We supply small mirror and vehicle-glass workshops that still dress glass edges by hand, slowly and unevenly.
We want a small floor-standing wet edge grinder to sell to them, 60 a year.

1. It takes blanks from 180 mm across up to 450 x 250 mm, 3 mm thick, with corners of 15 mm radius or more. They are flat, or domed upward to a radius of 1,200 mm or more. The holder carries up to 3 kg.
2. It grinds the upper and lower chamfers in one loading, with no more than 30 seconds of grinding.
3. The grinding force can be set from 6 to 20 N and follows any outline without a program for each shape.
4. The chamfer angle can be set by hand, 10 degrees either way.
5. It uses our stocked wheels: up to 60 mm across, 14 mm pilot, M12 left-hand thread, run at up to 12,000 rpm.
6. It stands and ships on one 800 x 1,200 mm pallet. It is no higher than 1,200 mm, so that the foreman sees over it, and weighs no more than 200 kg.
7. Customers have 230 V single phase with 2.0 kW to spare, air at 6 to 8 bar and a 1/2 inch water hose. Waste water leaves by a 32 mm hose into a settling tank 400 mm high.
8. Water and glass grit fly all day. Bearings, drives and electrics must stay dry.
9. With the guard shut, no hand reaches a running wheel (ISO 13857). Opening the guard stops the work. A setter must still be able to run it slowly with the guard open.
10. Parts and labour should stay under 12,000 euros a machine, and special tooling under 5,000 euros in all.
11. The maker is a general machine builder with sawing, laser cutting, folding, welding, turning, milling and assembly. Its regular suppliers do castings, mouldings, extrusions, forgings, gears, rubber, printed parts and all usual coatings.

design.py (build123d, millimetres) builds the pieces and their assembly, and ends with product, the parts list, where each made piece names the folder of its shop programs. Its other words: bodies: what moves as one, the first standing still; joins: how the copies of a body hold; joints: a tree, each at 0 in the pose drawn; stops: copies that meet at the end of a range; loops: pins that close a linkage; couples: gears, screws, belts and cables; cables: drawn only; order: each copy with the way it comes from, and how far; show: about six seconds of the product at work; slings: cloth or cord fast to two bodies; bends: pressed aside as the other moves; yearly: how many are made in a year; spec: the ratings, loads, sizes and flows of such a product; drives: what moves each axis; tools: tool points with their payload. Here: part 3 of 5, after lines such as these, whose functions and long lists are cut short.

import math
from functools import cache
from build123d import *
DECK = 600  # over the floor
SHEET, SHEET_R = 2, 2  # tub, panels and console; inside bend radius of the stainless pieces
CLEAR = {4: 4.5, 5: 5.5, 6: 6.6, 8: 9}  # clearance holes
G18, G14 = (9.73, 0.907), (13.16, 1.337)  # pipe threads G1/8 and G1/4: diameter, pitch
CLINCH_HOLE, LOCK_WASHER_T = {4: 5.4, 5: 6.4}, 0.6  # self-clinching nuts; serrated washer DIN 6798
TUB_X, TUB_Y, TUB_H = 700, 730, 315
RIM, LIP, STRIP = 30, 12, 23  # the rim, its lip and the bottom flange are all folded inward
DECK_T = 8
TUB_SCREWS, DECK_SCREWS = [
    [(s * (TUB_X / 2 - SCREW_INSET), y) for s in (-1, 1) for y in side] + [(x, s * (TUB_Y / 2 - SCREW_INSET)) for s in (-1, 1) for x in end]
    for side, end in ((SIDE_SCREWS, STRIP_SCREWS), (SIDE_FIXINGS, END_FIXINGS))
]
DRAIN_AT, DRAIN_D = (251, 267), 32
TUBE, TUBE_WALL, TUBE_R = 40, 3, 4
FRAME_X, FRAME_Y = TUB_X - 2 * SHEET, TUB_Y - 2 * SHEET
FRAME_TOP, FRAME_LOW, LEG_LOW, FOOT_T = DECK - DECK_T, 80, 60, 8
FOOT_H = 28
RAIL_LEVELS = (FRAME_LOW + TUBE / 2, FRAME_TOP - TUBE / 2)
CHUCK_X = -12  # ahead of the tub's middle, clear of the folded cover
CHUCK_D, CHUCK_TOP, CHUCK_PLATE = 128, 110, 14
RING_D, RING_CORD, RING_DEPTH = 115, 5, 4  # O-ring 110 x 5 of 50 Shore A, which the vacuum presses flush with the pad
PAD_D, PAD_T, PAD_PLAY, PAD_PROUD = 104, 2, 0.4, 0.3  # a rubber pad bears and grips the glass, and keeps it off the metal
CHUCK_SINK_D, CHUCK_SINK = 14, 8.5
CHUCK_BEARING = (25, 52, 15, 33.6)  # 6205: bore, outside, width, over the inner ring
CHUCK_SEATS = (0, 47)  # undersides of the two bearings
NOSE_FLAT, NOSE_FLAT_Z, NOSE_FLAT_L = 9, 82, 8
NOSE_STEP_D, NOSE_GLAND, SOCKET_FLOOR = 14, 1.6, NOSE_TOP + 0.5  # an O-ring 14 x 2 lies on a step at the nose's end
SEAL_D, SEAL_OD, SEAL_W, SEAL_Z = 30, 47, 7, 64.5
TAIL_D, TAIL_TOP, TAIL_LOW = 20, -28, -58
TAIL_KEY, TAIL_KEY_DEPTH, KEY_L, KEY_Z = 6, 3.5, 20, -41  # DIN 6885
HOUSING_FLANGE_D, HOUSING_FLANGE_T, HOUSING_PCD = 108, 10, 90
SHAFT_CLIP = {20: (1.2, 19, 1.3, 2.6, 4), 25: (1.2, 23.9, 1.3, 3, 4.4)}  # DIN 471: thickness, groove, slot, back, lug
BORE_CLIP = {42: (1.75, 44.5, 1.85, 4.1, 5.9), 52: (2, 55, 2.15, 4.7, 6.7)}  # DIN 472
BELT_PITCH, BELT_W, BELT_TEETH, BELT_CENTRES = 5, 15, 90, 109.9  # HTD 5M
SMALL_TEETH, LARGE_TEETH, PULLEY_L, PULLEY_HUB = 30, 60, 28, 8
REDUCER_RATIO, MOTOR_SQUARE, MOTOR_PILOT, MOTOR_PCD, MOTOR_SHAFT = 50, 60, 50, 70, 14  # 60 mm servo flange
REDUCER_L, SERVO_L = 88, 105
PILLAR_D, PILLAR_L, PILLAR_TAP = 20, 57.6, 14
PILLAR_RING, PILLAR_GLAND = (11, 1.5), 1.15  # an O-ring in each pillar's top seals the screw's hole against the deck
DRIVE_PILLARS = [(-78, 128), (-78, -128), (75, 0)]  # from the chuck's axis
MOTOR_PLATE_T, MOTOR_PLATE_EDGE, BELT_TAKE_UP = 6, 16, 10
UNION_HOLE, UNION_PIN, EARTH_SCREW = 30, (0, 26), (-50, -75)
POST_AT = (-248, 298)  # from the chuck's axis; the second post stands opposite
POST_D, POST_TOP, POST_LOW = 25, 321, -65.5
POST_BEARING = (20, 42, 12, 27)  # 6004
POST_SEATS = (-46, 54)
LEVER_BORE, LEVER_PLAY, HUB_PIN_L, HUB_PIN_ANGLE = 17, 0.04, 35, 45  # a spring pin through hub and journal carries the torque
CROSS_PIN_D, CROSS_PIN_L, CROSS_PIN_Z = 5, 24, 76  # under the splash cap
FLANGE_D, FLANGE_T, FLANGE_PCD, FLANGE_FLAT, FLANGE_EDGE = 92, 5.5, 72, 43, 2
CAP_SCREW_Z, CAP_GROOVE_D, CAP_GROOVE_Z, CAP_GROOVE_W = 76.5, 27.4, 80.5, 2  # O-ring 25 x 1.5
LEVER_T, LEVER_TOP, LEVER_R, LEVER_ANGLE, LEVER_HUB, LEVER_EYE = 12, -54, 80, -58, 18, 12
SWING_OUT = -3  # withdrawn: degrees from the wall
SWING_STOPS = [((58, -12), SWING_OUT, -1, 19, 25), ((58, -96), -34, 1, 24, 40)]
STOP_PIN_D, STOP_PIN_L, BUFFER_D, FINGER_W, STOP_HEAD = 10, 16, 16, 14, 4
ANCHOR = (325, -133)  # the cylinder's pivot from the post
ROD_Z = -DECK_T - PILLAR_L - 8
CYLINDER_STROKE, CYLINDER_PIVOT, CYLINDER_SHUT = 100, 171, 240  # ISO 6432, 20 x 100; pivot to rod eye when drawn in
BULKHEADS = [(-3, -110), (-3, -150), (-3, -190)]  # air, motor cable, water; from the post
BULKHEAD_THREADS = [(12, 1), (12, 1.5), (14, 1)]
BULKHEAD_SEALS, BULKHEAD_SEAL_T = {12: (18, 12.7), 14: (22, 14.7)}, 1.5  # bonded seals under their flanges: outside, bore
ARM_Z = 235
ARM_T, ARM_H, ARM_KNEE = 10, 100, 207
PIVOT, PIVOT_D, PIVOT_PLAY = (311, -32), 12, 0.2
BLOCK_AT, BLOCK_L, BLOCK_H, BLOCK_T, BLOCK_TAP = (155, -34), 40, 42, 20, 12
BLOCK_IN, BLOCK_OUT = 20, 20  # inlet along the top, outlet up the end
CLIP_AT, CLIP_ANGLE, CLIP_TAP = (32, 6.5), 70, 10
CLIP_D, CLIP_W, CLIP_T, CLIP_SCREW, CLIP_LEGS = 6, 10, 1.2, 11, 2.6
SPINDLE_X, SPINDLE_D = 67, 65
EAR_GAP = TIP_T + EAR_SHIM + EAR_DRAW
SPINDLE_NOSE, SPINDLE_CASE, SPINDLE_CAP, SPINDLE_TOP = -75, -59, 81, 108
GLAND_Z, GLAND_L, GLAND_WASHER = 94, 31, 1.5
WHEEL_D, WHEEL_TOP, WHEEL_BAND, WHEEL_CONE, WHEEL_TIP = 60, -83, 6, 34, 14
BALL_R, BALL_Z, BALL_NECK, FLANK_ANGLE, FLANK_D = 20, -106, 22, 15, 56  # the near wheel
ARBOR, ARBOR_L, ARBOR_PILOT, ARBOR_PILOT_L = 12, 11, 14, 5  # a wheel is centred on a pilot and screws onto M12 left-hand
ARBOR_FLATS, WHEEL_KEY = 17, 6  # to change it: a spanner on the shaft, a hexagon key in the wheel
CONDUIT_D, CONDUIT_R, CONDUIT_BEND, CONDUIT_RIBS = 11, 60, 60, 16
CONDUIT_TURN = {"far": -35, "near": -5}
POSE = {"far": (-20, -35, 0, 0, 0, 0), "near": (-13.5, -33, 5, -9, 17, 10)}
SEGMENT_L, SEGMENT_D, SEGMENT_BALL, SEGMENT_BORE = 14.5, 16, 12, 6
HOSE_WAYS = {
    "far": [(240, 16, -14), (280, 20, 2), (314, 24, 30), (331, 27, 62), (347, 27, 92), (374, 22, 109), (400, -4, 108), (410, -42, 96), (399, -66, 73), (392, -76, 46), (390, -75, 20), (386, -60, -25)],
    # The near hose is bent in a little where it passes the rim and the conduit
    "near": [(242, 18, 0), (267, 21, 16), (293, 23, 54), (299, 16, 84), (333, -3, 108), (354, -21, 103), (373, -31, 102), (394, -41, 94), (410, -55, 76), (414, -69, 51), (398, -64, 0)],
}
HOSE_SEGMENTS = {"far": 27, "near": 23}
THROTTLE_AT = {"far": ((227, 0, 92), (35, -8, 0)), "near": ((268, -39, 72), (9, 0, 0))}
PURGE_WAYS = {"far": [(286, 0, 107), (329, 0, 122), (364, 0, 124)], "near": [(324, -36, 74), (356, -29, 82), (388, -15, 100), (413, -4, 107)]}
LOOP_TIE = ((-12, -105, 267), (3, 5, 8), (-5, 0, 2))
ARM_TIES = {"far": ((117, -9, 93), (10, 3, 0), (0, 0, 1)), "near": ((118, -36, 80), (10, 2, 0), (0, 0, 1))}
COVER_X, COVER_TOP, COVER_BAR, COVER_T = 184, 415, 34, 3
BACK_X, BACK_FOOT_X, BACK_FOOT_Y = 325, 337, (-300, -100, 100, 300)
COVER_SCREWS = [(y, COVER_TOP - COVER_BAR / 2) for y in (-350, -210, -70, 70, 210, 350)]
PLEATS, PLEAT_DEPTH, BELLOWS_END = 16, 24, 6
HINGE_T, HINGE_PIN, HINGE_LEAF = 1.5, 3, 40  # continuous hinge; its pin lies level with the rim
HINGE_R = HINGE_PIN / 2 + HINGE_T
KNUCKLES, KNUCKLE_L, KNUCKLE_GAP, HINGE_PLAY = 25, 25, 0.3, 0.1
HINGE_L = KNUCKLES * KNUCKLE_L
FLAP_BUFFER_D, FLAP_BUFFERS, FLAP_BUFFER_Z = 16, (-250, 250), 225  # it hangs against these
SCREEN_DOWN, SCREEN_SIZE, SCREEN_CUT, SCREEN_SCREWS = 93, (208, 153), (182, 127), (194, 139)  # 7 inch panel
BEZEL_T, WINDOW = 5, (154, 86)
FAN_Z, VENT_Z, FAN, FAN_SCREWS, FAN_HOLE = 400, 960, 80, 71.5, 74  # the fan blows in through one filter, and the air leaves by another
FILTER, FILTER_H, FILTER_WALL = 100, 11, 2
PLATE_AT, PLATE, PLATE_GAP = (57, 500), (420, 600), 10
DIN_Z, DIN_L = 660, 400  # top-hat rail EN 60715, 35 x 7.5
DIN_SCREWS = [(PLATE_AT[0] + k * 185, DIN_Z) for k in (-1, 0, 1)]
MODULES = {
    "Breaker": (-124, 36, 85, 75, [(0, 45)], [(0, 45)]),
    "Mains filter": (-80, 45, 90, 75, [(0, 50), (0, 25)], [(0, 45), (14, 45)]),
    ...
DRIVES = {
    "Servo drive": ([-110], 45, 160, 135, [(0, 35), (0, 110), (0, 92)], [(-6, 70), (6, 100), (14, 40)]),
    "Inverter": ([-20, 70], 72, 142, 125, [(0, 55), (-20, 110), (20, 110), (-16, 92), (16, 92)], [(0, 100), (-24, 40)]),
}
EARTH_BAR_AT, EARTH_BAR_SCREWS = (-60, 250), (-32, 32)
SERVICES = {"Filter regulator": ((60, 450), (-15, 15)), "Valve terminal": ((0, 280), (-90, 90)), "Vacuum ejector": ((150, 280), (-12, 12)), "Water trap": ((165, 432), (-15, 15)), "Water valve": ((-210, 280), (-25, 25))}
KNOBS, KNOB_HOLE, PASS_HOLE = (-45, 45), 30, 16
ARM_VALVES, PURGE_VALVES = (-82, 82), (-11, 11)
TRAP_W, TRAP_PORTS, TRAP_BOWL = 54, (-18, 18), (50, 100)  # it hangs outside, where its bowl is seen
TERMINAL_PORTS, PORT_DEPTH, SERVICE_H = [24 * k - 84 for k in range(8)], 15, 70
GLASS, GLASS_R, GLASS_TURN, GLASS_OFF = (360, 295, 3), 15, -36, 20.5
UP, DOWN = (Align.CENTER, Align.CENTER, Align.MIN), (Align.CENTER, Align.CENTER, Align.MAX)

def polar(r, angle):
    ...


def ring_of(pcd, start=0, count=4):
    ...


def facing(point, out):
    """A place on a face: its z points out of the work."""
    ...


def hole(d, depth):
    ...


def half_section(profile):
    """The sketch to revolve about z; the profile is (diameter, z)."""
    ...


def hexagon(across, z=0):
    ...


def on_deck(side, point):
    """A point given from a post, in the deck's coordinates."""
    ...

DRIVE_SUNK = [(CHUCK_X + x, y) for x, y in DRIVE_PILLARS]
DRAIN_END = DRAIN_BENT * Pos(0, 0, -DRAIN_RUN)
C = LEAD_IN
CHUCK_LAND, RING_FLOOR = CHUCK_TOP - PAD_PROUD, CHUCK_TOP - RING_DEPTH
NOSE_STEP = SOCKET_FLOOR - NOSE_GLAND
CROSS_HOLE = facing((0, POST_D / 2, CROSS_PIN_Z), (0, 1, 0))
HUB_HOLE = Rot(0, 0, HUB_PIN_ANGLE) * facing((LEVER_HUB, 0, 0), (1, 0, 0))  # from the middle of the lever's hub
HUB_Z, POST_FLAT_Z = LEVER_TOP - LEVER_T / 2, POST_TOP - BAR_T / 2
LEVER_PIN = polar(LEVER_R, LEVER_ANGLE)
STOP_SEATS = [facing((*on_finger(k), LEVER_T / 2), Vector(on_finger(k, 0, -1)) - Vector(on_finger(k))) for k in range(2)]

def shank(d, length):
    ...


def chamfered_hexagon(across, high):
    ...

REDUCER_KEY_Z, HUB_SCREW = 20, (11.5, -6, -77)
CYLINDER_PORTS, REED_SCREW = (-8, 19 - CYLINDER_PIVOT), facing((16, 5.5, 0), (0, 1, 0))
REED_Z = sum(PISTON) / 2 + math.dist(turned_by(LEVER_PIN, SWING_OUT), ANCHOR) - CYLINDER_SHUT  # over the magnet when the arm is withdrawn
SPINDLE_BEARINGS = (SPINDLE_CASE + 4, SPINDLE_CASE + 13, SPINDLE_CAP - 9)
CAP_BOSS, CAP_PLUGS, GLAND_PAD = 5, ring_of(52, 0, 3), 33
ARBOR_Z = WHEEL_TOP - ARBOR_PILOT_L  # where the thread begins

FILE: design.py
@cache
def make_spindle_rotor():
    """Shaft and cage; under the nose two flats for a spanner, the wheel's pilot and its thread."""
    front, rear, pilot = SPINDLE_BEARINGS[1] + 9.05, SPINDLE_BEARINGS[2] - 0.05, ARBOR_PILOT - 0.01
    shaft = [(0, SPINDLE_CAP), (15, SPINDLE_CAP), (15, rear), (19, rear), (19, 50), (29, 50), (29, -10), (19, -10), (19, front), (15, front), (15, -70), (20, -70), (20, WHEEL_TOP)]
    arbor = [(pilot, WHEEL_TOP), (pilot, ARBOR_Z + C), (pilot - 2 * C, ARBOR_Z), (ARBOR, ARBOR_Z), (ARBOR, ARBOR_Z - ARBOR_L), (0, ARBOR_Z - ARBOR_L)]
    with BuildPart() as rotor:
        revolve(half_section(shaft + arbor), Axis.Z)
        with Locations(*[(s * (ARBOR_FLATS / 2 + 2), 0, SPINDLE_NOSE) for s in (-1, 1)]):
            Box(4, 20, SPINDLE_NOSE - WHEEL_TOP, align=DOWN, mode=Mode.SUBTRACT)
    return rotor.part


def wheel_holes(low):
    """Both wheels turn anticlockwise from above, which tightens them and keeps a corner from pulling them in."""
    with Locations((0, 0, WHEEL_TOP)):
        hole(ARBOR_PILOT, ARBOR_PILOT_L + 1)
        hole(ARBOR, ARBOR_PILOT_L + ARBOR_L + 2)
    extrude(hexagon(WHEEL_KEY, low), amount=8, mode=Mode.SUBTRACT)


@cache
def make_diamond_wheel():
    """The cone cuts the upper chamfer; the edge of bent glass may rise and fall by its height."""
    low = WHEEL_TOP - WHEEL_BAND - WHEEL_CONE
    with BuildPart() as wheel:
        revolve(half_section([(0, WHEEL_TOP), (WHEEL_D, WHEEL_TOP), (WHEEL_D, WHEEL_TOP - WHEEL_BAND), (WHEEL_TIP, low), (0, low)]), Axis.Z)
        wheel_holes(low)
    return wheel.part


@cache
def make_resin_wheel():
    """The ball's shoulder cuts the lower chamfer, at one angle from whichever side the edge comes; bent glass runs on down the flank."""
    neck = (BALL_NECK / 2, BALL_Z + math.sqrt(BALL_R**2 - (BALL_NECK / 2) ** 2))
    r, rise = polar(BALL_R, FLANK_ANGLE)
    low = BALL_Z + rise - (FLANK_D / 2 - r) / math.tan(math.radians(FLANK_ANGLE))
    with BuildPart() as wheel:
        with BuildSketch(Plane.XZ):
            with BuildLine():
                Polyline((r, BALL_Z + rise), (FLANK_D / 2, low), (0, low), (0, WHEEL_TOP), (BALL_NECK / 2, WHEEL_TOP), neck)
                RadiusArc(neck, (r, BALL_Z + rise), BALL_R)
            make_face()
        revolve(axis=Axis.Z)
        wheel_holes(low)
    return wheel.part


def on_conduit(angle):
    """A place along the conduit's bend, from the gland's mouth; its z runs on."""
    return Pos(CONDUIT_R, 0, 0) * Rot(0, angle, 0) * Pos(-CONDUIT_R, 0, 0)


@cache
def make_conduit():
    with BuildPart() as conduit:
        with BuildLine() as line:
            Line((0, 0, -12), (0, 0, 0))
            TangentArc((0, 0, 0), on_conduit(CONDUIT_BEND).position, tangent=(0, 0, 1))
        with BuildSketch(Plane.XY.offset(-12)):
            Circle(CONDUIT_D / 2 - 1)
        sweep(path=line.wire())
        with Locations((0, 0, -12)):
            Cylinder(CONDUIT_D / 2, 11, align=UP)
        with Locations(*[on_conduit(CONDUIT_BEND * (k + 0.5) / CONDUIT_RIBS) for k in range(CONDUIT_RIBS)]):
            Cylinder(CONDUIT_D / 2, 2.4)
        with BuildSketch(Plane.XY.offset(-12)):
            Circle(7 / 2)
        sweep(path=line.wire(), mode=Mode.SUBTRACT)
    return conduit.part


# ---------------------------------------------------------------- bought hoses, fittings and valves
FITTING_H, BULKHEAD_UP, BULKHEAD_DOWN, HOSE_BASE, THROTTLE_L = 17, 26, 24, 14, 46
THROTTLE_ENDS = [facing((s * THROTTLE_L / 2, 0, 0), (s, 0, 0)) for s in (-1, 1)]


@cache
def make_fitting(thread, tube, collar=False):
    with BuildPart() as fitting:
        Cylinder(tube / 2 + 2.6, FITTING_H, align=UP)
        chamfer(fitting.edges().group_by(Axis.Z)[-1], 0.6)
        extrude(hexagon(tube + 6), amount=5)
        shank(thread, 5)
        Cylinder(thread / 4, 20, mode=Mode.SUBTRACT)
        with Locations((0, 0, FITTING_H)):
            hole(tube, 12)
            if collar:
                hole(8, 3)
    return fitting.part


@cache
def make_collar():
    with BuildPart() as collar:
        revolve(half_section([(6.2, -3), (8, -3), (8, 1.5), (13, 1.5), (13, 3.5), (6.2, 3.5)]), Axis.Z)
    return collar.part


@cache
def make_bulkhead(thread, tube):
    """Its round flange covers the bonded seal."""
    with BuildPart() as union:
        add(chamfered_hexagon(thread + 4, 7))
        Cylinder(BULKHEAD_SEALS[thread][0] / 2 + 0.5, 1.5, align=UP)
        Cylinder(thread / 2, BULKHEAD_UP, align=UP)
        with Locations((0, 0, 11)):
            add(chamfered_hexagon(thread + 1, 11))
        shank(thread, 12)
        Cylinder(thread / 2 - 1, BULKHEAD_DOWN, align=DOWN)
        Cylinder(tube / 2 + 0.2, 80, mode=Mode.SUBTRACT)
    return union.part


FLOW_AXIS, FLOW_SOCKET = 10, 22


@cache
def make_flow_valve():
    """A banjo elbow, whose socket faces +x; the needle, with its lock nut, throttles only the air that goes in."""
    with BuildPart() as valve:
        revolve(half_section([(0, 0), (14, 0), (14, 3), (15, 3), (15, 17), (5, 17), (5, 28), (9, 28), (9, 33), (0, 33)]), Axis.Z)
        extrude(hexagon(13, 17), amount=4)
        extrude(hexagon(8, 21), amount=3)
        shank(G18[0], 5)
        with Locations((0, 0, FLOW_AXIS + 2)):
            hole(G18[0] / 2, 20)
        with Locations(facing((FLOW_SOCKET, 0, FLOW_AXIS), (1, 0, 0))):
            Cylinder(5.8, FLOW_SOCKET - 4, align=DOWN)
            hole(6, 12)
            hole(3, FLOW_SOCKET)
    return valve.part

@cache
def make_throttle_body():
    with BuildPart() as body:
        Cylinder(6.5, THROTTLE_L, rotation=(0, 90, 0))
        Box(26, 15, 18)
        Cylinder(6, 12, align=UP)
        with BuildSketch(Plane.XZ):  # the web by which it may be screwed down
            with Locations((0, -9)):
                SlotOverall(24, 7)
        extrude(amount=5.5, both=True)
        with Locations(*[facing((x, 7.5, -9), (0, 1, 0)) for x in (-8.5, 8.5)]):
            hole(3.2, 15)
        Cylinder(6 / 2, THROTTLE_L, rotation=(0, 90, 0), mode=Mode.SUBTRACT)
        with Locations(*THROTTLE_ENDS):
            hole(8, 3)
        with Locations((0, 0, 12)):
            hole(8, 7)
    return body.part


@cache
def make_throttle_needle():
    with BuildPart() as needle:
        extrude(hexagon(11, 12), amount=4)
        revolve(half_section([(0, 5), (8, 5), (8, 16), (5, 16), (5, 21), (8, 21), (8, 26), (7, 27), (0, 27)]), Axis.Z)
    return needle.part


def hose_section(rest, ball, inner=SEGMENT_BALL / 2):
    """A socket round the origin, then the given (diameter, z), then a ball or an open tip."""
    outer, r, bore = SEGMENT_D / 2, SEGMENT_BALL / 2, SEGMENT_BORE / 2
    rise = lambda radius, x: math.sqrt(radius**2 - x**2)
    with BuildSketch(Plane.XZ) as section:
        with BuildLine():
            RadiusArc(polar(inner, -17), (bore, rise(inner, bore)), -inner)
            Line(polar(inner, -17), polar(outer, -13))
            RadiusArc(polar(outer, -13), polar(outer, 20), -outer)
            if ball:
                neck, mouth = (4.2, ball - rise(r, 4.2)), (bore, ball + rise(r, bore))
                Line(polar(outer, 20), neck)
                RadiusArc(neck, mouth, -r)
                Line(mouth, (bore, rise(inner, bore)))
            else:
                Polyline(polar(outer, 20), *[(d / 2, z) for d, z in rest], (bore, rise(inner, bore)))
        make_face()
    return section.sketch


@cache
def hose_links(side):
    """Where each segment's socket lies in the arm's coordinates; the last is the nozzle's."""
    centres = [Vector(BLOCK_AT[0] + BLOCK_L + HOSE_BASE, (ARM_T + BLOCK_T) / 2, BLOCK_AT[1] + BLOCK_OUT)]
    line = Edge.make_spline([centres[0], *map(Vector, HOSE_WAYS[side])], tangents=[Vector(1, 0, 0), Vector(HOSE_WAYS[side][-1]) - Vector(HOSE_WAYS[side][-2])])
    for p in line.positions([k / 400 for k in range(401)]):
        if (p - centres[-1]).length >= SEGMENT_L:
            centres.append(centres[-1] + (p - centres[-1]).normalized() * SEGMENT_L)
    return [facing(p, q - p) for p, q in zip(centres, centres[1 : HOSE_SEGMENTS[side] + 2])]


@cache
def make_coolant_hose(side):
    """Its segments as they are bent and stay."""
    first, *links, _ = hose_links(side)
    with BuildPart() as hose:
        with Locations(first):
            add(revolve(hose_section([], SEGMENT_L), Axis.Z, mode=Mode.PRIVATE))
        with Locations(*links):
            add(revolve(hose_section([], SEGMENT_L, SEGMENT_BALL / 2 - 0.7), Axis.Z, mode=Mode.PRIVATE))
    return hose.part


@cache
def make_hose_nozzle():
    with BuildPart() as nozzle:
        revolve(hose_section([(10, 10), (5, 24), (3, 24)], 0), Axis.Z)
    return nozzle.part


@cache
def make_hose_base():
    with BuildPart() as base:
        extrude(hexagon(15), amount=5)
        shank(G14[0], 8)
        Cylinder(4.2, HOSE_BASE, align=UP)
        with Locations((0, 0, HOSE_BASE)):
            Sphere(SEGMENT_BALL / 2)
        Cylinder(SEGMENT_BORE / 2, 60, mode=Mode.SUBTRACT)
    return base.part


def ports(places, face, d, depth=10):
    """Sockets (x, z) in the upper or lower face of a unit, whose y is up."""
    with Locations(*[facing((x, face, z), (0, math.copysign(1, face), 0)) for x, z in places]):
        hole(d, depth)


def service_block(name, width, depth):
    """The body of a unit that two M4 screws draw against the service panel."""
    with BuildPart() as block:
        with BuildSketch():
            RectangleRounded(width, SERVICE_H, 3)
        extrude(amount=depth)
        with Locations(*[facing((x, 0, 0), (0, 0, -1)) for x in SERVICES[name][1]]):
            hole(4, 10)
    return block.part


@cache
def make_valve_terminal():
    with BuildPart() as terminal:
        add(service_block("Valve terminal", 200, 30))
        with Locations(*[(x, 0, 30) for x in ARM_VALVES + PURGE_VALVES]):
            Box(18, 64, 28, align=UP)
        with Locations(*[(x, 0, 58) for x in ARM_VALVES]):
            Box(30, 50, 40, align=UP)  # proportional regulators for the grinding pressure
        with Locations(*[(x, 0, 0) for x in KNOBS]):
            Box(35, 35, 66, align=UP)  # regulators for the return pressure, with their knobs outside
            Cylinder(13, 30, align=DOWN)
        ports([(x, PORT_DEPTH) for x in TERMINAL_PORTS], SERVICE_H / 2, 6.2)
        ports([(0, PORT_DEPTH), (20, PORT_DEPTH)], -SERVICE_H / 2, 5)
    return terminal.part


@cache
def make_vacuum_ejector():
    with BuildPart() as ejector:
        add(service_block("Vacuum ejector", 40, 30))
        with Locations((0, 15, 30)):
            Box(30, 30, 22, align=UP)  # vacuum switch
        with Locations((0, -18, 30)):
            Cylinder(9, 34, align=UP)  # silencer
        ports([(-12, PORT_DEPTH), (12, PORT_DEPTH)], SERVICE_H / 2, 6.2)
        ports([(0, PORT_DEPTH)], -SERVICE_H / 2, 5)
    return ejector.part


@cache
def make_water_trap():
    """Its two spigots reach in through the panel."""
    with BuildPart() as trap:
        add(service_block("Water trap", TRAP_W, TRAP_W))
        with Locations(*[facing((0, y, -14), (0, 0, -1)) for y in TRAP_PORTS]):
            Cylinder(6, 14, align=DOWN)
            hole(6.2, 10)
    return trap.part


@cache
def make_trap_bowl():
    """The flap valve in its foot lets the water out whenever the vacuum is off, into a 6 mm hose."""
    d, length = TRAP_BOWL
    with BuildPart() as bowl:
        outside = [(d, 0), (d, length - 8), (d - 16, length), (16, length), (16, length + 14), (6, length + 14), (6, length + 28)]
        revolve(half_section(outside + [(4, length + 28), (4, length - 2.5), (d - 18, length - 2.5), (d - 5, length - 9), (d - 5, 0)]), Axis.Z)
    return bowl.part


@cache
def make_water_valve():
    with BuildPart() as valve:
        add(service_block("Water valve", 70, 30))
        with Locations((0, 0, 30)):
            Cylinder(16, 38, align=UP)  # coil
        Cylinder(6.5, 34, align=DOWN)  # tail for a 1/2 inch hose
        hole(8, 34)
        ports([(-15, PORT_DEPTH), (15, PORT_DEPTH)], SERVICE_H / 2, 8.2)
        ports([(0, PORT_DEPTH)], -SERVICE_H / 2, 5)
    return valve.part


@cache
def make_filter_regulator():
    with BuildPart() as unit:
        add(service_block("Filter regulator", 42, 42))
        with Locations(facing((0, -SERVICE_H / 2, 21), (0, -1, 0))):
            Cylinder(18, 45, align=UP)  # bowl
            Cylinder(5, 57, align=UP)
        with Locations(facing((0, SERVICE_H / 2, 21), (0, 1, 0))):
            Cylinder(14, 30, align=UP)  # knob
        with Locations((0, 0, 42)):
            Cylinder(19, 14, align=UP)  # gauge
        with Locations(facing((21, 0, 21), (1, 0, 0))):
            Cylinder(6, 28, align=UP)  # plug for the air line's coupling
        Cylinder(6, 14, align=DOWN)
        with Locations(facing((0, 0, -14), (0, 0, -1))):
            hole(6.2, 10)
    return unit.part


BELLOWS_X = (COVER_X + COVER_T, BACK_X - BELLOWS_END)  # its two stiff ends


def arch(x, outer, inner):
    """A section of the cover, between two insets from its outline."""
    y, z, low = TUB_Y / 2, COVER_TOP - 1, TUB_H + 0.5
    half = [(y - inner, z - inner), (y - inner, low), (y - outer, low), (y - outer, z - outer)]
    return Face(Wire.make_polygon([(x, a, b) for a, b in half] + [(x, -a, b) for a, b in half[::-1]]))


@cache
def make_bellows_end():
    with BuildPart() as end:
        extrude(arch(0, 0, RIM), amount=BELLOWS_END, dir=(1, 0, 0))
        with Locations(*[facing((0, y, z), (-1, 0, 0)) for y, z in COVER_SCREWS]):
            hole(5, BELLOWS_END)
    return end.part


@cache
def make_bellows():
    first, last = BELLOWS_X[0] + BELLOWS_END, BELLOWS_X[1]
    with BuildPart() as bellows:
        folds = [(first + (last - first) * k / (2 * PLEATS), PLEAT_DEPTH * (1 - k % 2)) for k in range(2 * PLEATS + 1)]
        loft([arch(x, inset, inset + 5) for x, inset in folds], ruled=True)
    return bellows.part


@cache
def make_hinge_leaf(fixed):
    """The pin lies along y, and both leaves hang from it: the fixed one, which holds it, at +x."""
    side, clear = 1 if fixed else -1, HINGE_R + KNUCKLE_GAP
    with BuildPart() as leaf:
        with Locations((side * (HINGE_R - HINGE_T / 2), 0, -clear)):
            Box(HINGE_T, HINGE_L, HINGE_LEAF - clear, align=DOWN)
        with GridLocations(0, 2 * KNUCKLE_L, 1, (KNUCKLES + side) // 2):
            Cylinder(HINGE_R, KNUCKLE_L - KNUCKLE_GAP, rotation=(90, 0, 0))
            with Locations((side * (HINGE_R - HINGE_T / 2), 0)):
                Box(HINGE_T, KNUCKLE_L - KNUCKLE_GAP, clear, align=DOWN)
        if fixed:
            Cylinder(HINGE_PIN / 2, HINGE_L - KNUCKLE_GAP, rotation=(90, 0, 0))
        else:
            Cylinder((HINGE_PIN + HINGE_PLAY) / 2, HINGE_L, rotation=(90, 0, 0), mode=Mode.SUBTRACT)
    return leaf.part


@cache
def make_flap_buffer():
    with BuildPart() as buffer:
        Cylinder(FLAP_BUFFER_D / 2, 2 * HINGE_R, align=UP)
        fillet(buffer.edges().sort_by(Axis.Z)[-1], 1)
    return buffer.part


# ---------------------------------------------------------------- bought electrics
DIN_H, WIRE_HOLE, BLOCK_DEPTH, INLET_DEPTH, SCREEN_DEPTH = 7.5, 7, 50, 30, 36


@cache
def make_din_rail():
    half = [(13.5, 0), (13.5, DIN_H - 1), (17.5, DIN_H - 1), (17.5, DIN_H), (12.5, DIN_H), (12.5, 1)]
    with BuildPart() as top_hat:
        with BuildSketch(Plane.YZ):
            Polygon(*half, *[(-y, z) for y, z in half[::-1]], align=None)
        extrude(amount=DIN_L / 2, both=True)
        with Locations(*[(x - PLATE_AT[0], 0, 1) for x, _ in DIN_SCREWS]):
            hole(CLEAR[4], 1)
    return top_hat.part


@cache
def make_module(name):
    _, width, height, depth, above, below = MODULES[name]
    with BuildPart() as module:
        with Locations((0, 0, DIN_H)):
            Box(width, height, depth - DIN_H, align=UP)
        with Locations((0, 0, depth)):
            Box(width - 4, 45, 6, align=UP)
        with BuildSketch(Plane.YZ):  # the catches behind the rail's edges
            Polygon((17.5, DIN_H), (17.5, DIN_H - 1), (16.9, DIN_H - 1), (17.7, 3.5), (19, 3.5), (19, DIN_H), align=None)
            mirror(about=Plane.YZ)
        extrude(amount=width / 2 - 2, both=True)
        ports(above, height / 2, WIRE_HOLE)
        ports(below, -height / 2, WIRE_HOLE)
    return module.part


@cache
def make_drive(name):
    _, width, height, depth, above, below = DRIVES[name]
    with BuildPart() as drive:
        Box(width, height + 30, 3, align=UP)
        Box(width, height, depth, align=UP)
        with Locations((0, 0, 6)):
            with GridLocations(7, 0, int(width / 7) - 1, 1):
                Box(4, height, 20, align=UP, mode=Mode.SUBTRACT)  # heat sink
        with Locations((0, height / 4, depth)):
            Box(width - 12, 40, 3, align=UP)  # keypad
        with Locations(*[(0, k * (height / 2 + 8), 3) for k in (-1, 1)]):
            hole(CLEAR[4], 3)
        ports(above, height / 2, WIRE_HOLE)
        ports(below, -height / 2, WIRE_HOLE)
    return drive.part


EARTH_PORTS = [(x, 14) for x in (-18, -6, 6, 18)]
EARTH_PORTS_ABOVE = [(x, 8) for x, _ in EARTH_PORTS]  # for the filter and the drives


@cache
def make_earth_bar():
    with BuildPart() as bar:
        Box(76, 16, 3, align=UP)
        Box(50, 16, 20, align=UP)
        with Locations(*[(x, 0, 3) for x in EARTH_BAR_SCREWS]):
            hole(CLEAR[4], 3)
        ports(EARTH_PORTS, -8, 4)
        ports(EARTH_PORTS_ABOVE, 8, 4)
    return bar.part


@cache
def make_ring_terminal():
    with BuildPart() as terminal:
        with BuildSketch():
            Circle(5)
            Rectangle(12, 5, align=(Align.MIN, Align.CENTER))
            Circle(5.3 / 2, mode=Mode.SUBTRACT)
        extrude(amount=0.8)
        with Locations(facing((19, 0, 3), (1, 0, 0))):
            Cylinder(2.8, 10, align=DOWN)
            hole(3.4, 8)
    return terminal.part


@cache
def make_touch_panel():
    with BuildPart() as screen:
        with BuildSketch():
            RectangleRounded(*SCREEN_SIZE, 8)
        extrude(amount=BEZEL_T)
        chamfer(screen.edges().group_by(Axis.Z)[-1], 2.5)
        Box(SCREEN_CUT[0] - 2, SCREEN_CUT[1] - 2, SCREEN_DEPTH, align=DOWN)
        with Locations((0, 0, BEZEL_T)):
            Box(*WINDOW, 1.5, align=DOWN, mode=Mode.SUBTRACT)
        with GridLocations(*SCREEN_SCREWS, 2, 2):
            Cylinder(2, BEZEL_T - 0.5, align=UP, mode=Mode.SUBTRACT)
        with Locations(facing((0, 0, -SCREEN_DEPTH), (0, 0, -1))):
            hole(WIRE_HOLE, 10)
    return screen.part


@cache
def make_touch_glass():
    with BuildPart() as glass:
        with Locations((0, 0, BEZEL_T - 1.5)):
            Box(*WINDOW, 1, align=UP)
    return glass.part


@cache
def make_actuator(kind):
    """The front of a 22 mm control, with its threaded barrel."""
    with BuildPart() as head:
        profile = {
            "stop": [(29.5, 11), (22, 11), (22, 20), (40, 20), (40, 31), (32, 37), (0, 39)],
            "push": [(29.5, 11), (23, 11), (23, 10), (0, 10)],
            "enable": [(29.5, 6), (24, 6), (24, 15), (20, 17), (0, 17)],
            "turn": [(48, 6), (30, 6), (30, 14), (0, 14)],
            "key": [(29.5, 11), (19, 11), (19, 18), (0, 18)],
        }[kind]
        revolve(half_section([(0, -22), (20, -22), (20, -13), (22, -13), (22, 0), (profile[0][0], 0), *profile]), Axis.Z)
        if kind == "turn":
            with Locations((0, 0, 14)):
                Box(9, 40, 16, align=UP)
        if kind == "key":
            with Locations((0, 0, 18)):
                Box(2, 8, 6, align=DOWN, mode=Mode.SUBTRACT)
    return head.part


@cache
def make_contact_block():
    with BuildPart() as block:
        with Locations((0, 0, -14)):
            Box(40, 30, BLOCK_DEPTH - 14, align=DOWN)
            hole(20, 8)
        with Locations(*[facing((x, 0, -BLOCK_DEPTH), (0, 0, -1)) for x in (-12, 12)]):
            hole(WIRE_HOLE, 10)
    return block.part


@cache
def make_mains_inlet():
    with BuildPart() as inlet:
        revolve(half_section([(0, -INLET_DEPTH), (29, -INLET_DEPTH), (29, -12), (32, -12), (32, 0), (42, 0), (42, 4), (34, 4), (34, 22), (28, 22), (28, 4), (0, 4)]), Axis.Z)
        with Locations(*[(x, y, 4) for x, y in ring_of(14, 90, 3)]):
            Cylinder(1.5, 14, align=UP)
        with Locations(*[facing((0, y, -INLET_DEPTH), (0, 0, -1)) for y in (-7, 7)]):
            hole(WIRE_HOLE, 10)
    return inlet.part


FAN_PORT = (0, 12)


@cache
def make_fan():
    with BuildPart() as fan:
        with BuildSketch():
            RectangleRounded(FAN, FAN, 4)
            Circle(FAN / 2 - 4, mode=Mode.SUBTRACT)
            with GridLocations(FAN_SCREWS, FAN_SCREWS, 2, 2):
                Circle(2, mode=Mode.SUBTRACT)
        extrude(amount=25)
        Cylinder(16, 23, align=UP)
        Box(FAN - 4, 4, 3, align=UP)
        with Locations((0, 0, 14)):
            with PolarLocations(24, 7):
                Box(20, 18, 1, rotation=(40, 0, 0))
        ports([FAN_PORT], FAN / 2, 4.4, 3)
    return fan.part


@cache
def make_filter_frame():
    with BuildPart() as frame:
        with BuildSketch():
            RectangleRounded(FILTER, FILTER, 4)
        extrude(amount=FILTER_H)
        offset(amount=-FILTER_WALL, openings=frame.faces().sort_by(Axis.Z)[-1])
        with BuildSketch():
            with GridLocations(0, 10, 1, 7):
                SlotOverall(60, 8)
            with GridLocations(FAN_SCREWS, FAN_SCREWS, 2, 2):
                Circle(CLEAR[4] / 2)
        extrude(amount=FILTER_WALL, mode=Mode.SUBTRACT)
    return frame.part


@cache
def make_filter_mat():
    with BuildPart() as mat:
        with BuildSketch(Plane.XY.offset(FILTER_H)):
            RectangleRounded(FILTER - 2 * FILTER_WALL, FILTER - 2 * FILTER_WALL, 2)
        extrude(amount=-6)
    return mat.part


@cache
def make_filter_louvre():
    """It is pushed over the frame, and its slats shed water downward."""
    inside = FILTER - 2 * FILTER_WALL - 4
    with BuildPart() as louvre:
        with BuildSketch(Plane.XY.offset(FILTER_H - 5)):
            RectangleRounded(FILTER + 4, FILTER + 4, 6)
            RectangleRounded(FILTER, FILTER, 4, mode=Mode.SUBTRACT)
        extrude(amount=5)
        with BuildSketch(Plane.XY.offset(FILTER_H)):
            RectangleRounded(FILTER + 4, FILTER + 4, 6)
            Rectangle(inside, inside, mode=Mode.SUBTRACT)
        extrude(amount=8)
        with Locations((0, 0, FILTER_H + 4)):
            with GridLocations(0, 9, 1, 10):
                Box(inside + 2, 10, 1.2, rotation=(-40, 0, 0))
    return louvre.part


# ---------------------------------------------------------------- where each copy lies, what holds it, and when it goes on
SPOTS, BODIES, JOINS, JOINTS, STOPS, COUPLES, LOOPS, CABLES = {}, {"frame": []}, [], [], [], [], [], []
ABOVE, BELOW, FLIP = (0, 0, 1), (0, 0, -1), Rot(180, 0, 0)
ON_DECK, AT_CHUCK = Pos(0, 0, DECK), Pos(CHUCK_X, 0, DECK)


def point(spot, at=(0, 0, 0)):
    return (spot * Pos(at)).position


def way(spot, along=ABOVE):
    return point(spot, along) - point(spot)


def listed(vector):
    return [round(v, 4) for v in vector]


def place(piece, body, *spots):
    """Adds copies of a piece to a body, and gives their names."""
    known = SPOTS.setdefault(piece, [])
    names = [f"{piece}-{len(known) + k + 1}" for k in range(len(spots))]
    known.extend(spots)
    BODIES.setdefault(body, []).extend(names)
    return names


def put(names, source=ABOVE, travel=40, **more):
    return {"put": names, "from": listed(source), "travel": travel, **more}


def fit(piece, body, spots, travel=40, along=ABOVE):
    """Places copies, and gives the step in which they go on along their own axis."""
    return put(place(piece, body, *spots), way(spots[0], along), travel)


def by_path(step, *moves):
    """The same step for what has no straight way in: after its own move it goes on by these."""
    return {"put": step["put"], "path": [listed(Vector(step["from"]) * step["travel"]), *map(listed, moves)]}


def group(name, steps, source=ABOVE, travel=40):
    return [{"group": name, "steps": steps}, put(["@" + name], source, travel)]


def join(kind, *pairs):
    JOINS.extend([a, b, kind] for a, b in pairs)


def joint(name, kind, on, moves, spot, axis=ABOVE, **more):
    JOINTS.append({"name": name, "type": kind, "on": on, "moves": moves, "at": listed(point(spot)), "axis": listed(way(spot, axis)), **more})


def stop(name, at, *between):
    STOPS.append({"joint": name, "at": at, "between": list(between)})


def clinched(sheet, piece, spots, along=ABOVE):
    """Nuts or studs that are pressed into a sheet."""
    step = fit(piece, "frame", spots, 20, along)
    join("press", *[(name, sheet) for name in step["put"]])
    return step


def earthed(spot):
    """A serrated washer and the wire's ring terminal."""
    return [fit("Lock washer", "frame", [spot * Pos(0, 0, -LOCK_WASHER_T)]), fit("Ring terminal", "frame", [spot])]


def bearing_stack(size, sizes, seats, spacer, spot, body, shaft):
    """Two bearings and their spacer are pressed onto the shaft from below, and a circlip closes them in."""
    steps = []
    for z in seats[::-1]:
        inner, outer = place(f"Bearing {size} inner ring", body, spot * Pos(0, 0, z)), place(f"Bearing {size} outer ring", "frame", spot * Pos(0, 0, z))
        join("press", (inner[0], shaft))
        steps.append(put(inner + outer, BELOW, 160))
        if z == seats[1]:
            steps.append(fit(spacer, body, [spot * Pos(0, 0, seats[0] + sizes[2])], 150, BELOW))
    steps.append(fit(f"Shaft circlip {sizes[0]}", body, [spot * Pos(0, 0, seats[0] - SHAFT_CLIP[sizes[0]][0])], 70, BELOW))
    join("snap", (steps[-1]["put"][0], shaft))
    return steps


def bore_clip(sizes, seats, spot, housing):
    """It holds the shaft with its bearings, which have slid into the housing from below."""
    step = fit(f"Bore circlip {sizes[1]}", "frame", [spot * Pos(0, 0, seats[0] - BORE_CLIP[sizes[1]][0])], 70, BELOW)
    join("snap", (step["put"][0], housing))
    return step


def glanded(piece, spot):
    """A cable gland in a wall, and its lock nut behind."""
    return [fit(piece, "frame", [spot]), fit(piece + " nut", "frame", [spot * Pos(0, 0, -SHEET) * FLIP])]


SIDES = [(Rot(0, 0, 90 * k), (FRAME_Y, FRAME_X)[k % 2] / 2) for k in range(4)]  # near, back, far, front: each looks out along its own -y


def frame_steps():
    corners = [(i * (FRAME_X - TUBE) / 2, k * (FRAME_Y - TUBE) / 2) for i, k in ((-1, -1), (1, -1), (1, 1), (-1, 1))]
    legs = place("Leg", "frame", *[Pos(x, y, (LEG_LOW + FRAME_TOP) / 2) * Rot(0, 90, 0) for x, y in corners])
    steps = [put(legs)]
    for k, (turn, out) in enumerate(SIDES):
        rails = place("Side rail" if k % 2 else "End rail", "frame", *[turn * Pos(0, TUBE / 2 - out, z) * Rot(0, over, 0) for z, over in zip(RAIL_LEVELS, (180, 0))])
        join("weld", *[(bar, legs[(k + j) % 4]) for bar in rails for j in (0, 1)])  # MIG
        steps.append(put(rails, way(turn, (0, -1, 0)), 60))
    steps.append(fit("Foot plate", "frame", [Pos(x, y, LEG_LOW - FOOT_T) for x, y in corners], 40, BELOW))
    join("weld", *zip(steps[-1]["put"], legs))
    for k, (x, y) in enumerate(corners):
        foot = place("Foot stud", "frame", Pos(x, y, FOOT_H)) + place("Foot base", "frame", Pos(x, y, FOOT_H))
        steps += group(f"foot {k + 1}", [put(foot), fit("Nut M12", "frame", [Pos(x, y, LEG_LOW - FOOT_T - 10.8)], 50)], BELOW, 40)
    deck, drain = place("Deck", "frame", Pos(0, 0, FRAME_TOP)), place("Drain spigot", "frame", Pos(*DRAIN_AT, FRAME_TOP))
    tail = place("Hose tail", "frame", Pos(*DRAIN_AT, FRAME_TOP) * DRAIN_END)
    join("weld", (drain[0], deck[0]), (tail[0], drain[0]))  # TIG
    steps += [{"group": "deck", "steps": [put(deck), put(drain, BELOW), put(tail, way(DRAIN_END, BELOW))]}, by_path(put(["@deck"], ABOVE, 20), (0, -110, 0), (0, 0, 200))]
    return steps + [fit("Countersunk screw M6x16", "frame", [ON_DECK * Pos(x, y, -0.1) for x, y in DECK_SCREWS])]  # the rails are drilled through the deck, once the frame is welded


def hung(piece, d, places):
    """Pillars under the deck, each with its O-ring and on a countersunk screw."""
    steps = []
    for x, y in places:
        top = ON_DECK * Pos(x, y, -DECK_T)
        bar, ring = fit(piece, "frame", [top * Pos(0, 0, -PILLAR_L)]), fit("Pillar ring", "frame", [top * Pos(0, 0, -PILLAR_GLAND / 2)], 10)
        steps += group(bar["put"][0].lower(), [bar, ring], BELOW, 560)
    return steps + [fit(f"Countersunk screw M{d}x20", "frame", [ON_DECK * Pos(x, y, -0.1) for x, y in places])]


PLATE_TOP = AT_CHUCK * Pos(0, 0, -DECK_T - PILLAR_L)
PLATE_UNDER = PLATE_TOP * Pos(0, 0, -MOTOR_PLATE_T)
REDUCER = PLATE_UNDER * Pos(-BELT_CENTRES, 0)
SERVO = REDUCER * Pos(0, 0, -REDUCER_L)
FRAME_EARTH = PLATE_UNDER * Pos(*EARTH_SCREW, -LOCK_WASHER_T) * FLIP * Rot(0, 0, 90)


def chuck_steps():
    housing, shaft = place("Chuck housing", "frame", AT_CHUCK), place("Chuck shaft", "chuck", AT_CHUCK)
    seal = place("Shaft seal", "frame", AT_CHUCK * Pos(0, 0, SEAL_Z))
    join("press", (seal[0], housing[0]))
    shaft_set = group("chuck shaft", [put(shaft), *bearing_stack(6205, CHUCK_BEARING, CHUCK_SEATS, "Chuck spacer", AT_CHUCK, "chuck", shaft[0])], BELOW, 120)
    steps = group("chuck cartridge", [put(housing), *shaft_set, bore_clip(CHUCK_BEARING, CHUCK_SEATS, AT_CHUCK, housing[0]), put(seal)], ABOVE, 80)
    steps.append(fit("Cap screw M6x16", "frame", [AT_CHUCK * Pos(x, y, HOUSING_FLANGE_T) for x, y in ring_of(HOUSING_PCD, 45)], 100))  # flange and screws are bedded in sealant
    hub = AT_CHUCK * Pos(0, 0, TAIL_TOP) * FLIP
    steps += [fit("Key 6x6x20", "chuck", [AT_CHUCK * Pos(TAIL_D / 2 - TAIL_KEY_DEPTH, 0, KEY_Z) * Rot(0, 90, 0)], 20), fit("Chuck pulley", "chuck", [hub], 50)]
    steps.append(fit("Set screw M6x12", "chuck", [hub * facing((0, TAIL_D / 2 + 12, PULLEY_HUB / 2), (0, 1, 0))]))
    steps += hung("Pillar", 6, DRIVE_SUNK)

    belt_z = TAIL_TOP - (PULLEY_HUB + PULLEY_L) / 2
    small = AT_CHUCK * Pos(-BELT_CENTRES, 0, belt_z - (PULLEY_HUB + PULLEY_L) / 2)
    reducer = place("Reducer case", "frame", REDUCER) + place("Reducer output", "reducer output", REDUCER) + place("Reducer input", "servo rotor", REDUCER)
    servo = place("Servo motor", "frame", SERVO) + place("Servo rotor", "servo rotor", SERVO)
    join("clamp", (reducer[2], servo[1]))
    pin = fit("Spring pin", "frame", [PLATE_TOP * Pos(UNION_PIN)])
    join("press", (pin["put"][0], "Motor plate-1"))
    drive = [put(place("Motor plate", "frame", PLATE_UNDER)), pin, put(reducer, BELOW, 50)]
    drive.append(fit("Cap screw M5x16", "frame", [REDUCER * Pos(x, y, MOTOR_PLATE_T) for x, y in ring_of(MOTOR_PCD, 45)]))
    drive += [put(servo, BELOW), fit("Cap screw M5x16", "frame", [SERVO * Pos(x, y, -7) * FLIP for x, y in ring_of(MOTOR_PCD, 45)], 120)]
    drive.append(fit("Cap screw M4x16", "servo rotor", [REDUCER * facing(HUB_SCREW, (0, -1, 0))], 50))
    drive += [fit("Key 5x5x20", "reducer output", [REDUCER * Pos(MOTOR_SHAFT / 2 - 3, 0, REDUCER_KEY_Z) * Rot(0, 90, 0)], 20), fit("Motor pulley", "reducer output", [small])]
    drive.append(fit("Set screw M5x8", "reducer output", [small * facing((0, MOTOR_SHAFT / 2 + 8, PULLEY_HUB / 2), (0, 1, 0))]))
    drive += [*earthed(FRAME_EARTH), fit("Button screw M5x8", "frame", [FRAME_EARTH * Pos(0, 0, 0.8)])]
    drive.append({"put": place("Timing belt", "frame", AT_CHUCK * Pos(-BELT_CENTRES, 0, belt_z)), "in_place": "wound"})  # it is hung slack over the small pulley, and goes up with the drive
    steps += group("chuck drive", drive, BELOW, 560)
    steps += [fit(piece, "frame", [PLATE_UNDER * Pos(x, y, -z) * FLIP for x, y in DRIVE_PILLARS]) for piece, z in (("Washer M6", 0), ("Cap screw M6x20", 1.6))]
    union = AT_CHUCK * Pos(0, 0, TAIL_LOW)
    steps.append(put(place("Union stem", "chuck", union) + place("Union body", "frame", union), BELOW, 60))

    steps.append(fit("Nose ring", "chuck", [AT_CHUCK * Pos(0, 0, NOSE_STEP + NOSE_GLAND / 2)]))
    steps += [fit("Chuck", "chuck", [AT_CHUCK], 60), fit("Vented screw", "chuck", [AT_CHUCK * Pos(0, 0, CHUCK_TOP - CHUCK_SINK)])]
    steps.append(fit("Set screw M6x12", "chuck", [AT_CHUCK * facing((NOSE_FLAT + 12, 0, NOSE_FLAT_Z), (1, 0, 0))], 50))
    steps.append(fit("Face ring", "chuck", [AT_CHUCK * Pos(0, 0, RING_FLOOR + RING_CORD / 2)]))
    join("snap", ("Face ring-1", "Chuck-1"))
    steps.append(fit("Chuck pad", "chuck", [AT_CHUCK * Pos(0, 0, CHUCK_TOP - PAD_T)]))
    join("glue", ("Chuck pad-1", "Chuck-1"))
    steps.append(fit("Glass", "chuck", [AT_CHUCK * Rot(0, 0, GLASS_TURN) * Pos(0, GLASS_OFF, CHUCK_TOP)]))
    join("rests", ("Glass-1", "Chuck pad-1"))  # in work -80 kPa holds it with 830 N

    joint("reducer output", "hinge", "frame", "reducer output", REDUCER)
    joint("servo rotor", "hinge", "frame", "servo rotor", REDUCER)
    COUPLES.append({"follows": "reducer output", "drive": "chuck", "between": ["Motor pulley-1", "Chuck pulley-1"], "belt": "Timing belt-1"})
    COUPLES.append({"follows": "servo rotor", "drive": "reducer output", "ratio": REDUCER_RATIO, "between": ["Reducer input-1", "Reducer output-1"], "unit": True})
    return steps


class Arm:
    """The coordinates of one arm's links, as it is set and stands."""

    def __init__(self, side):
        self.side = side
        self.swing, self.inner, self.lift, self.roll, self.pitch, self.slide = POSE[side]
        self.foot = AT_CHUCK * Rot(0, 0, 0 if side == "far" else 180) * Pos(POST_AT)
        self.post = self.foot * Rot(0, 0, self.swing)
        self.carriage = self.post * Pos(0, 0, ARM_Z + self.lift)
        self.arm = self.carriage * Rot(self.roll, 0, 0)
        self.head = self.arm * Pos(PIVOT[0], (EAR_GAP - ARM_T) / 2, PIVOT[1]) * Rot(0, self.pitch, 0)
        self.spindle = self.head * Pos(SPINDLE_X, 0, self.slide)
        self.block = self.arm * Location(Plane.XZ) * Pos(*BLOCK_AT, -ARM_T / 2 - BLOCK_T)
        self.inlet = self.block * facing((BLOCK_IN, BLOCK_H, BLOCK_T / 2), (0, 1, 0))
        self.clip = self.block * Plane(origin=CLIP_AT, x_dir=polar(1, CLIP_ANGLE - 90), z_dir=BELOW).location * Pos(-CLIP_SCREW, 0)
        self.gland = self.spindle * facing((-GLAND_PAD - GLAND_WASHER, 0, GLAND_Z), (-1, 0, 0))
        self.purge = self.spindle * Pos(0, 0, SPINDLE_TOP + CAP_BOSS)
        self.conduit = self.gland * Pos(0, 0, GLAND_L) * Rot(0, 0, CONDUIT_TURN[side])
        self.throttle = self.arm * Location(*THROTTLE_AT[side])
        self.ties = [spot * Plane(origin=at, z_dir=run, x_dir=Vector(run).cross(Vector(over).cross(Vector(run)))).location for spot, (at, run, over) in ((self.foot, LOOP_TIE), (self.arm, ARM_TIES[side]))]
        self.anchor, self.pin = point(self.foot, (*ANCHOR, ROD_Z)), point(self.post, (*LEVER_PIN, ROD_Z))
        along = (self.pin - self.anchor).normalized()
        self.out = (self.pin - self.anchor).length - CYLINDER_SHUT
        self.cylinder = Plane(origin=self.anchor + along * CYLINDER_PIVOT, x_dir=ABOVE, z_dir=along).location
        self.rod_port, self.cap_port = [self.cylinder * Plane(origin=(0, 13.5, z), x_dir=(-1, 0, 0), z_dir=(0, 1, 0)).location for z in CYLINDER_PORTS]

    def body(self, link):
        return f"{self.side} {link}"


ARMS = [Arm(side) for side in POSE]
AT_WALL = -8  # while a head is set, its outer stop screw holds the arm here, clear of glass and wall
WITHDRAWN = {a.body("swing"): SWING_OUT - a.swing for a in ARMS}


@cache
def make_purge_tube(side):
    """Polyurethane 6 x 4, in the arm's coordinates."""
    a = Arm(side)
    valve = [point(a.arm.inverse() * a.throttle, (THROTTLE_L / 2 + x, 0, 0)) for x in (-10, 6)]
    cap = [point(a.arm.inverse() * a.purge, (0, 0, FITTING_H + z)) for z in (5, -12)]
    with BuildPart() as tube:
        with BuildLine():
            out, down = Line(*valve), Line(*cap)
            Spline(valve[1], *PURGE_WAYS[side], cap[0], tangents=(out % 1, down % 0))
        with BuildSketch(Plane(valve[0], z_dir=out % 0)):
            Circle(6 / 2)
            Circle(4 / 2, mode=Mode.SUBTRACT)
        sweep()
    return tube.part

def post_steps(a):
    body = a.body("post")
    housing, flange = place("Post housing", "frame", a.foot), place("Post flange", "frame", a.foot)
    post, journal = place("Post", body, a.post), place("Post journal", body, a.post)
    join("weld", (flange[0], housing[0]))  # TIG, on top, round the collar; seats and underside are machined after it
    pin = fit("Spring pin", body, [a.post * CROSS_HOLE * Pos(0, 0, (CROSS_PIN_L - POST_D) / 2)])
    join("glue", (journal[0], post[0]))  # retaining compound
    join("press", (pin["put"][0], post[0]), (pin["put"][0], journal[0]))
    shaft = group(a.body("shaft"), [put(post), put(journal, BELOW, 60), pin, *bearing_stack(6004, POST_BEARING, POST_SEATS, "Post spacer", a.post, body, journal[0])], BELOW, 380)
    steps = group(a.body("post"), [put(housing), put(flange, BELOW, 70), *shaft, bore_clip(POST_BEARING, POST_SEATS, a.foot, housing[0])], ABOVE, 90)
    steps.append(fit("Cap screw M6x12", "frame", [a.foot * Pos(x, y, FLANGE_T) for x, y in ring_of(FLANGE_PCD)], 340))  # flange and screws are bedded in sealant
    cap = a.post * Rot(0, 0, 45)
    steps += group(a.body("cap"), [fit("Splash cap", body, [cap]), fit("Cap ring", body, [cap * Pos(0, 0, CAP_GROOVE_Z + CAP_GROOVE_W / 2)], 10)], ABOVE, 280)
    steps += [fit("Set screw M5x16", body, [cap * facing((0, POST_D / 2 + 16, CAP_SCREW_Z), (0, 1, 0))])]
    for piece, at, (d, _) in zip(("Air bulkhead", "Cable bulkhead", "Water bulkhead"), BULKHEADS, BULKHEAD_THREADS):
        steps += [fit(f"Bonded seal M{d}", "frame", [a.foot * Pos(at)]), fit(piece, "frame", [a.foot * Pos(*at, BULKHEAD_SEAL_T)])]

    under = a.post * Pos(0, 0, LEVER_TOP - LEVER_T)
    lever, screws = [fit("Lever", body, [under])], []
    for seat, swing, (pillar, *_, length) in zip(STOP_SEATS, (SWING_OUT, a.inner), SWING_STOPS):
        buffer = point(seat.inverse() * Rot(0, 0, -swing), (*pillar, 0))
        screw = fit(f"Hex screw M6x{length}", body, [under * seat * Pos(0, 0, buffer.Z - BUFFER_D / 2 - STOP_HEAD)])
        lever += group(a.body(f"stop {len(screws) + 1}"), [screw, fit("Thin nut M6", body, [under * seat], length, BELOW)], way(under * seat), length)
        screws += screw["put"]
    pin = fit("Hub pin", body, [a.post * Pos(0, 0, HUB_Z) * HUB_HOLE * Pos(0, 0, HUB_PIN_L / 2 - LEVER_HUB)])
    join("press", (pin["put"][0], lever[0]["put"][0]), (pin["put"][0], journal[0]))
    steps += group(a.body("lever"), lever, BELOW) + [pin]
    stops = [on_deck(a.side, pillar) for pillar, *_ in SWING_STOPS]
    steps += hung("Stop pillar", 8, stops) + [fit("Buffer", "frame", [ON_DECK * Pos(x, y, C - DECK_T - PILLAR_L) for x, y in stops], 40, BELOW)]
    outer, inner = steps[-1]["put"]
    join("glue", *[(name, name.replace("Buffer", "Stop pillar")) for name in (outer, inner)])
    steps += hung("Pillar", 6, [on_deck(a.side, ANCHOR)])

    rod, eye = a.cylinder * Pos(0, 0, a.out), a.cylinder * Pos(0, 0, a.out + CYLINDER_SHUT - CYLINDER_PIVOT) * Rot(0, 0, 90)
    unit = place("Cylinder", a.body("cylinder"), a.cylinder) + place("Piston rod", a.body("rod"), rod) + place("Reed switch", a.body("cylinder"), a.cylinder * Pos(0, 0, REED_Z))
    join("clamp", (unit[2], unit[0]))
    aside = [put(unit), fit("Button screw M4x10", a.body("cylinder"), [a.cylinder * Pos(0, 0, REED_Z) * REED_SCREW]), fit("Fitting G1-8 x 6", a.body("cylinder"), [a.cap_port]), fit("Flow valve", a.body("cylinder"), [a.rod_port])]
    aside += [fit("Thin nut M8", a.body("rod"), [eye * Pos(0, 0, -40)]), put(place("Rod end", a.body("rod"), eye) + place("Rod end ball", body, eye), way(eye))]
    steps += [fit("Washer M8", body, [Pos(a.pin) * Pos(0, 0, 6)], 40, BELOW)] + group(a.body("cylinder"), aside, BELOW, 560)
    steps += [fit("Shoulder screw", "frame", [Pos(a.anchor) * Pos(0, 0, 8) * FLIP]), fit("Cap screw M8x25", body, [Pos(a.pin) * Pos(0, 0, -6) * FLIP])]

    swing = a.body("swing")
    joint(swing, "hinge", "frame", body, a.foot, range=[a.inner - a.swing, WITHDRAWN[swing]])
    joint(a.body("cylinder pivot"), "hinge", "frame", a.body("cylinder"), Pos(a.anchor))
    joint(a.body("stroke"), "slide", a.body("cylinder"), a.body("rod"), a.cylinder)
    LOOPS.append({"between": [a.body("rod"), body], "at": listed(a.pin), "axis": list(ABOVE)})
    stop(swing, WITHDRAWN[swing], screws[0], outer)
    stop(swing, a.inner - a.swing, screws[1], inner)
    return steps, post[0]
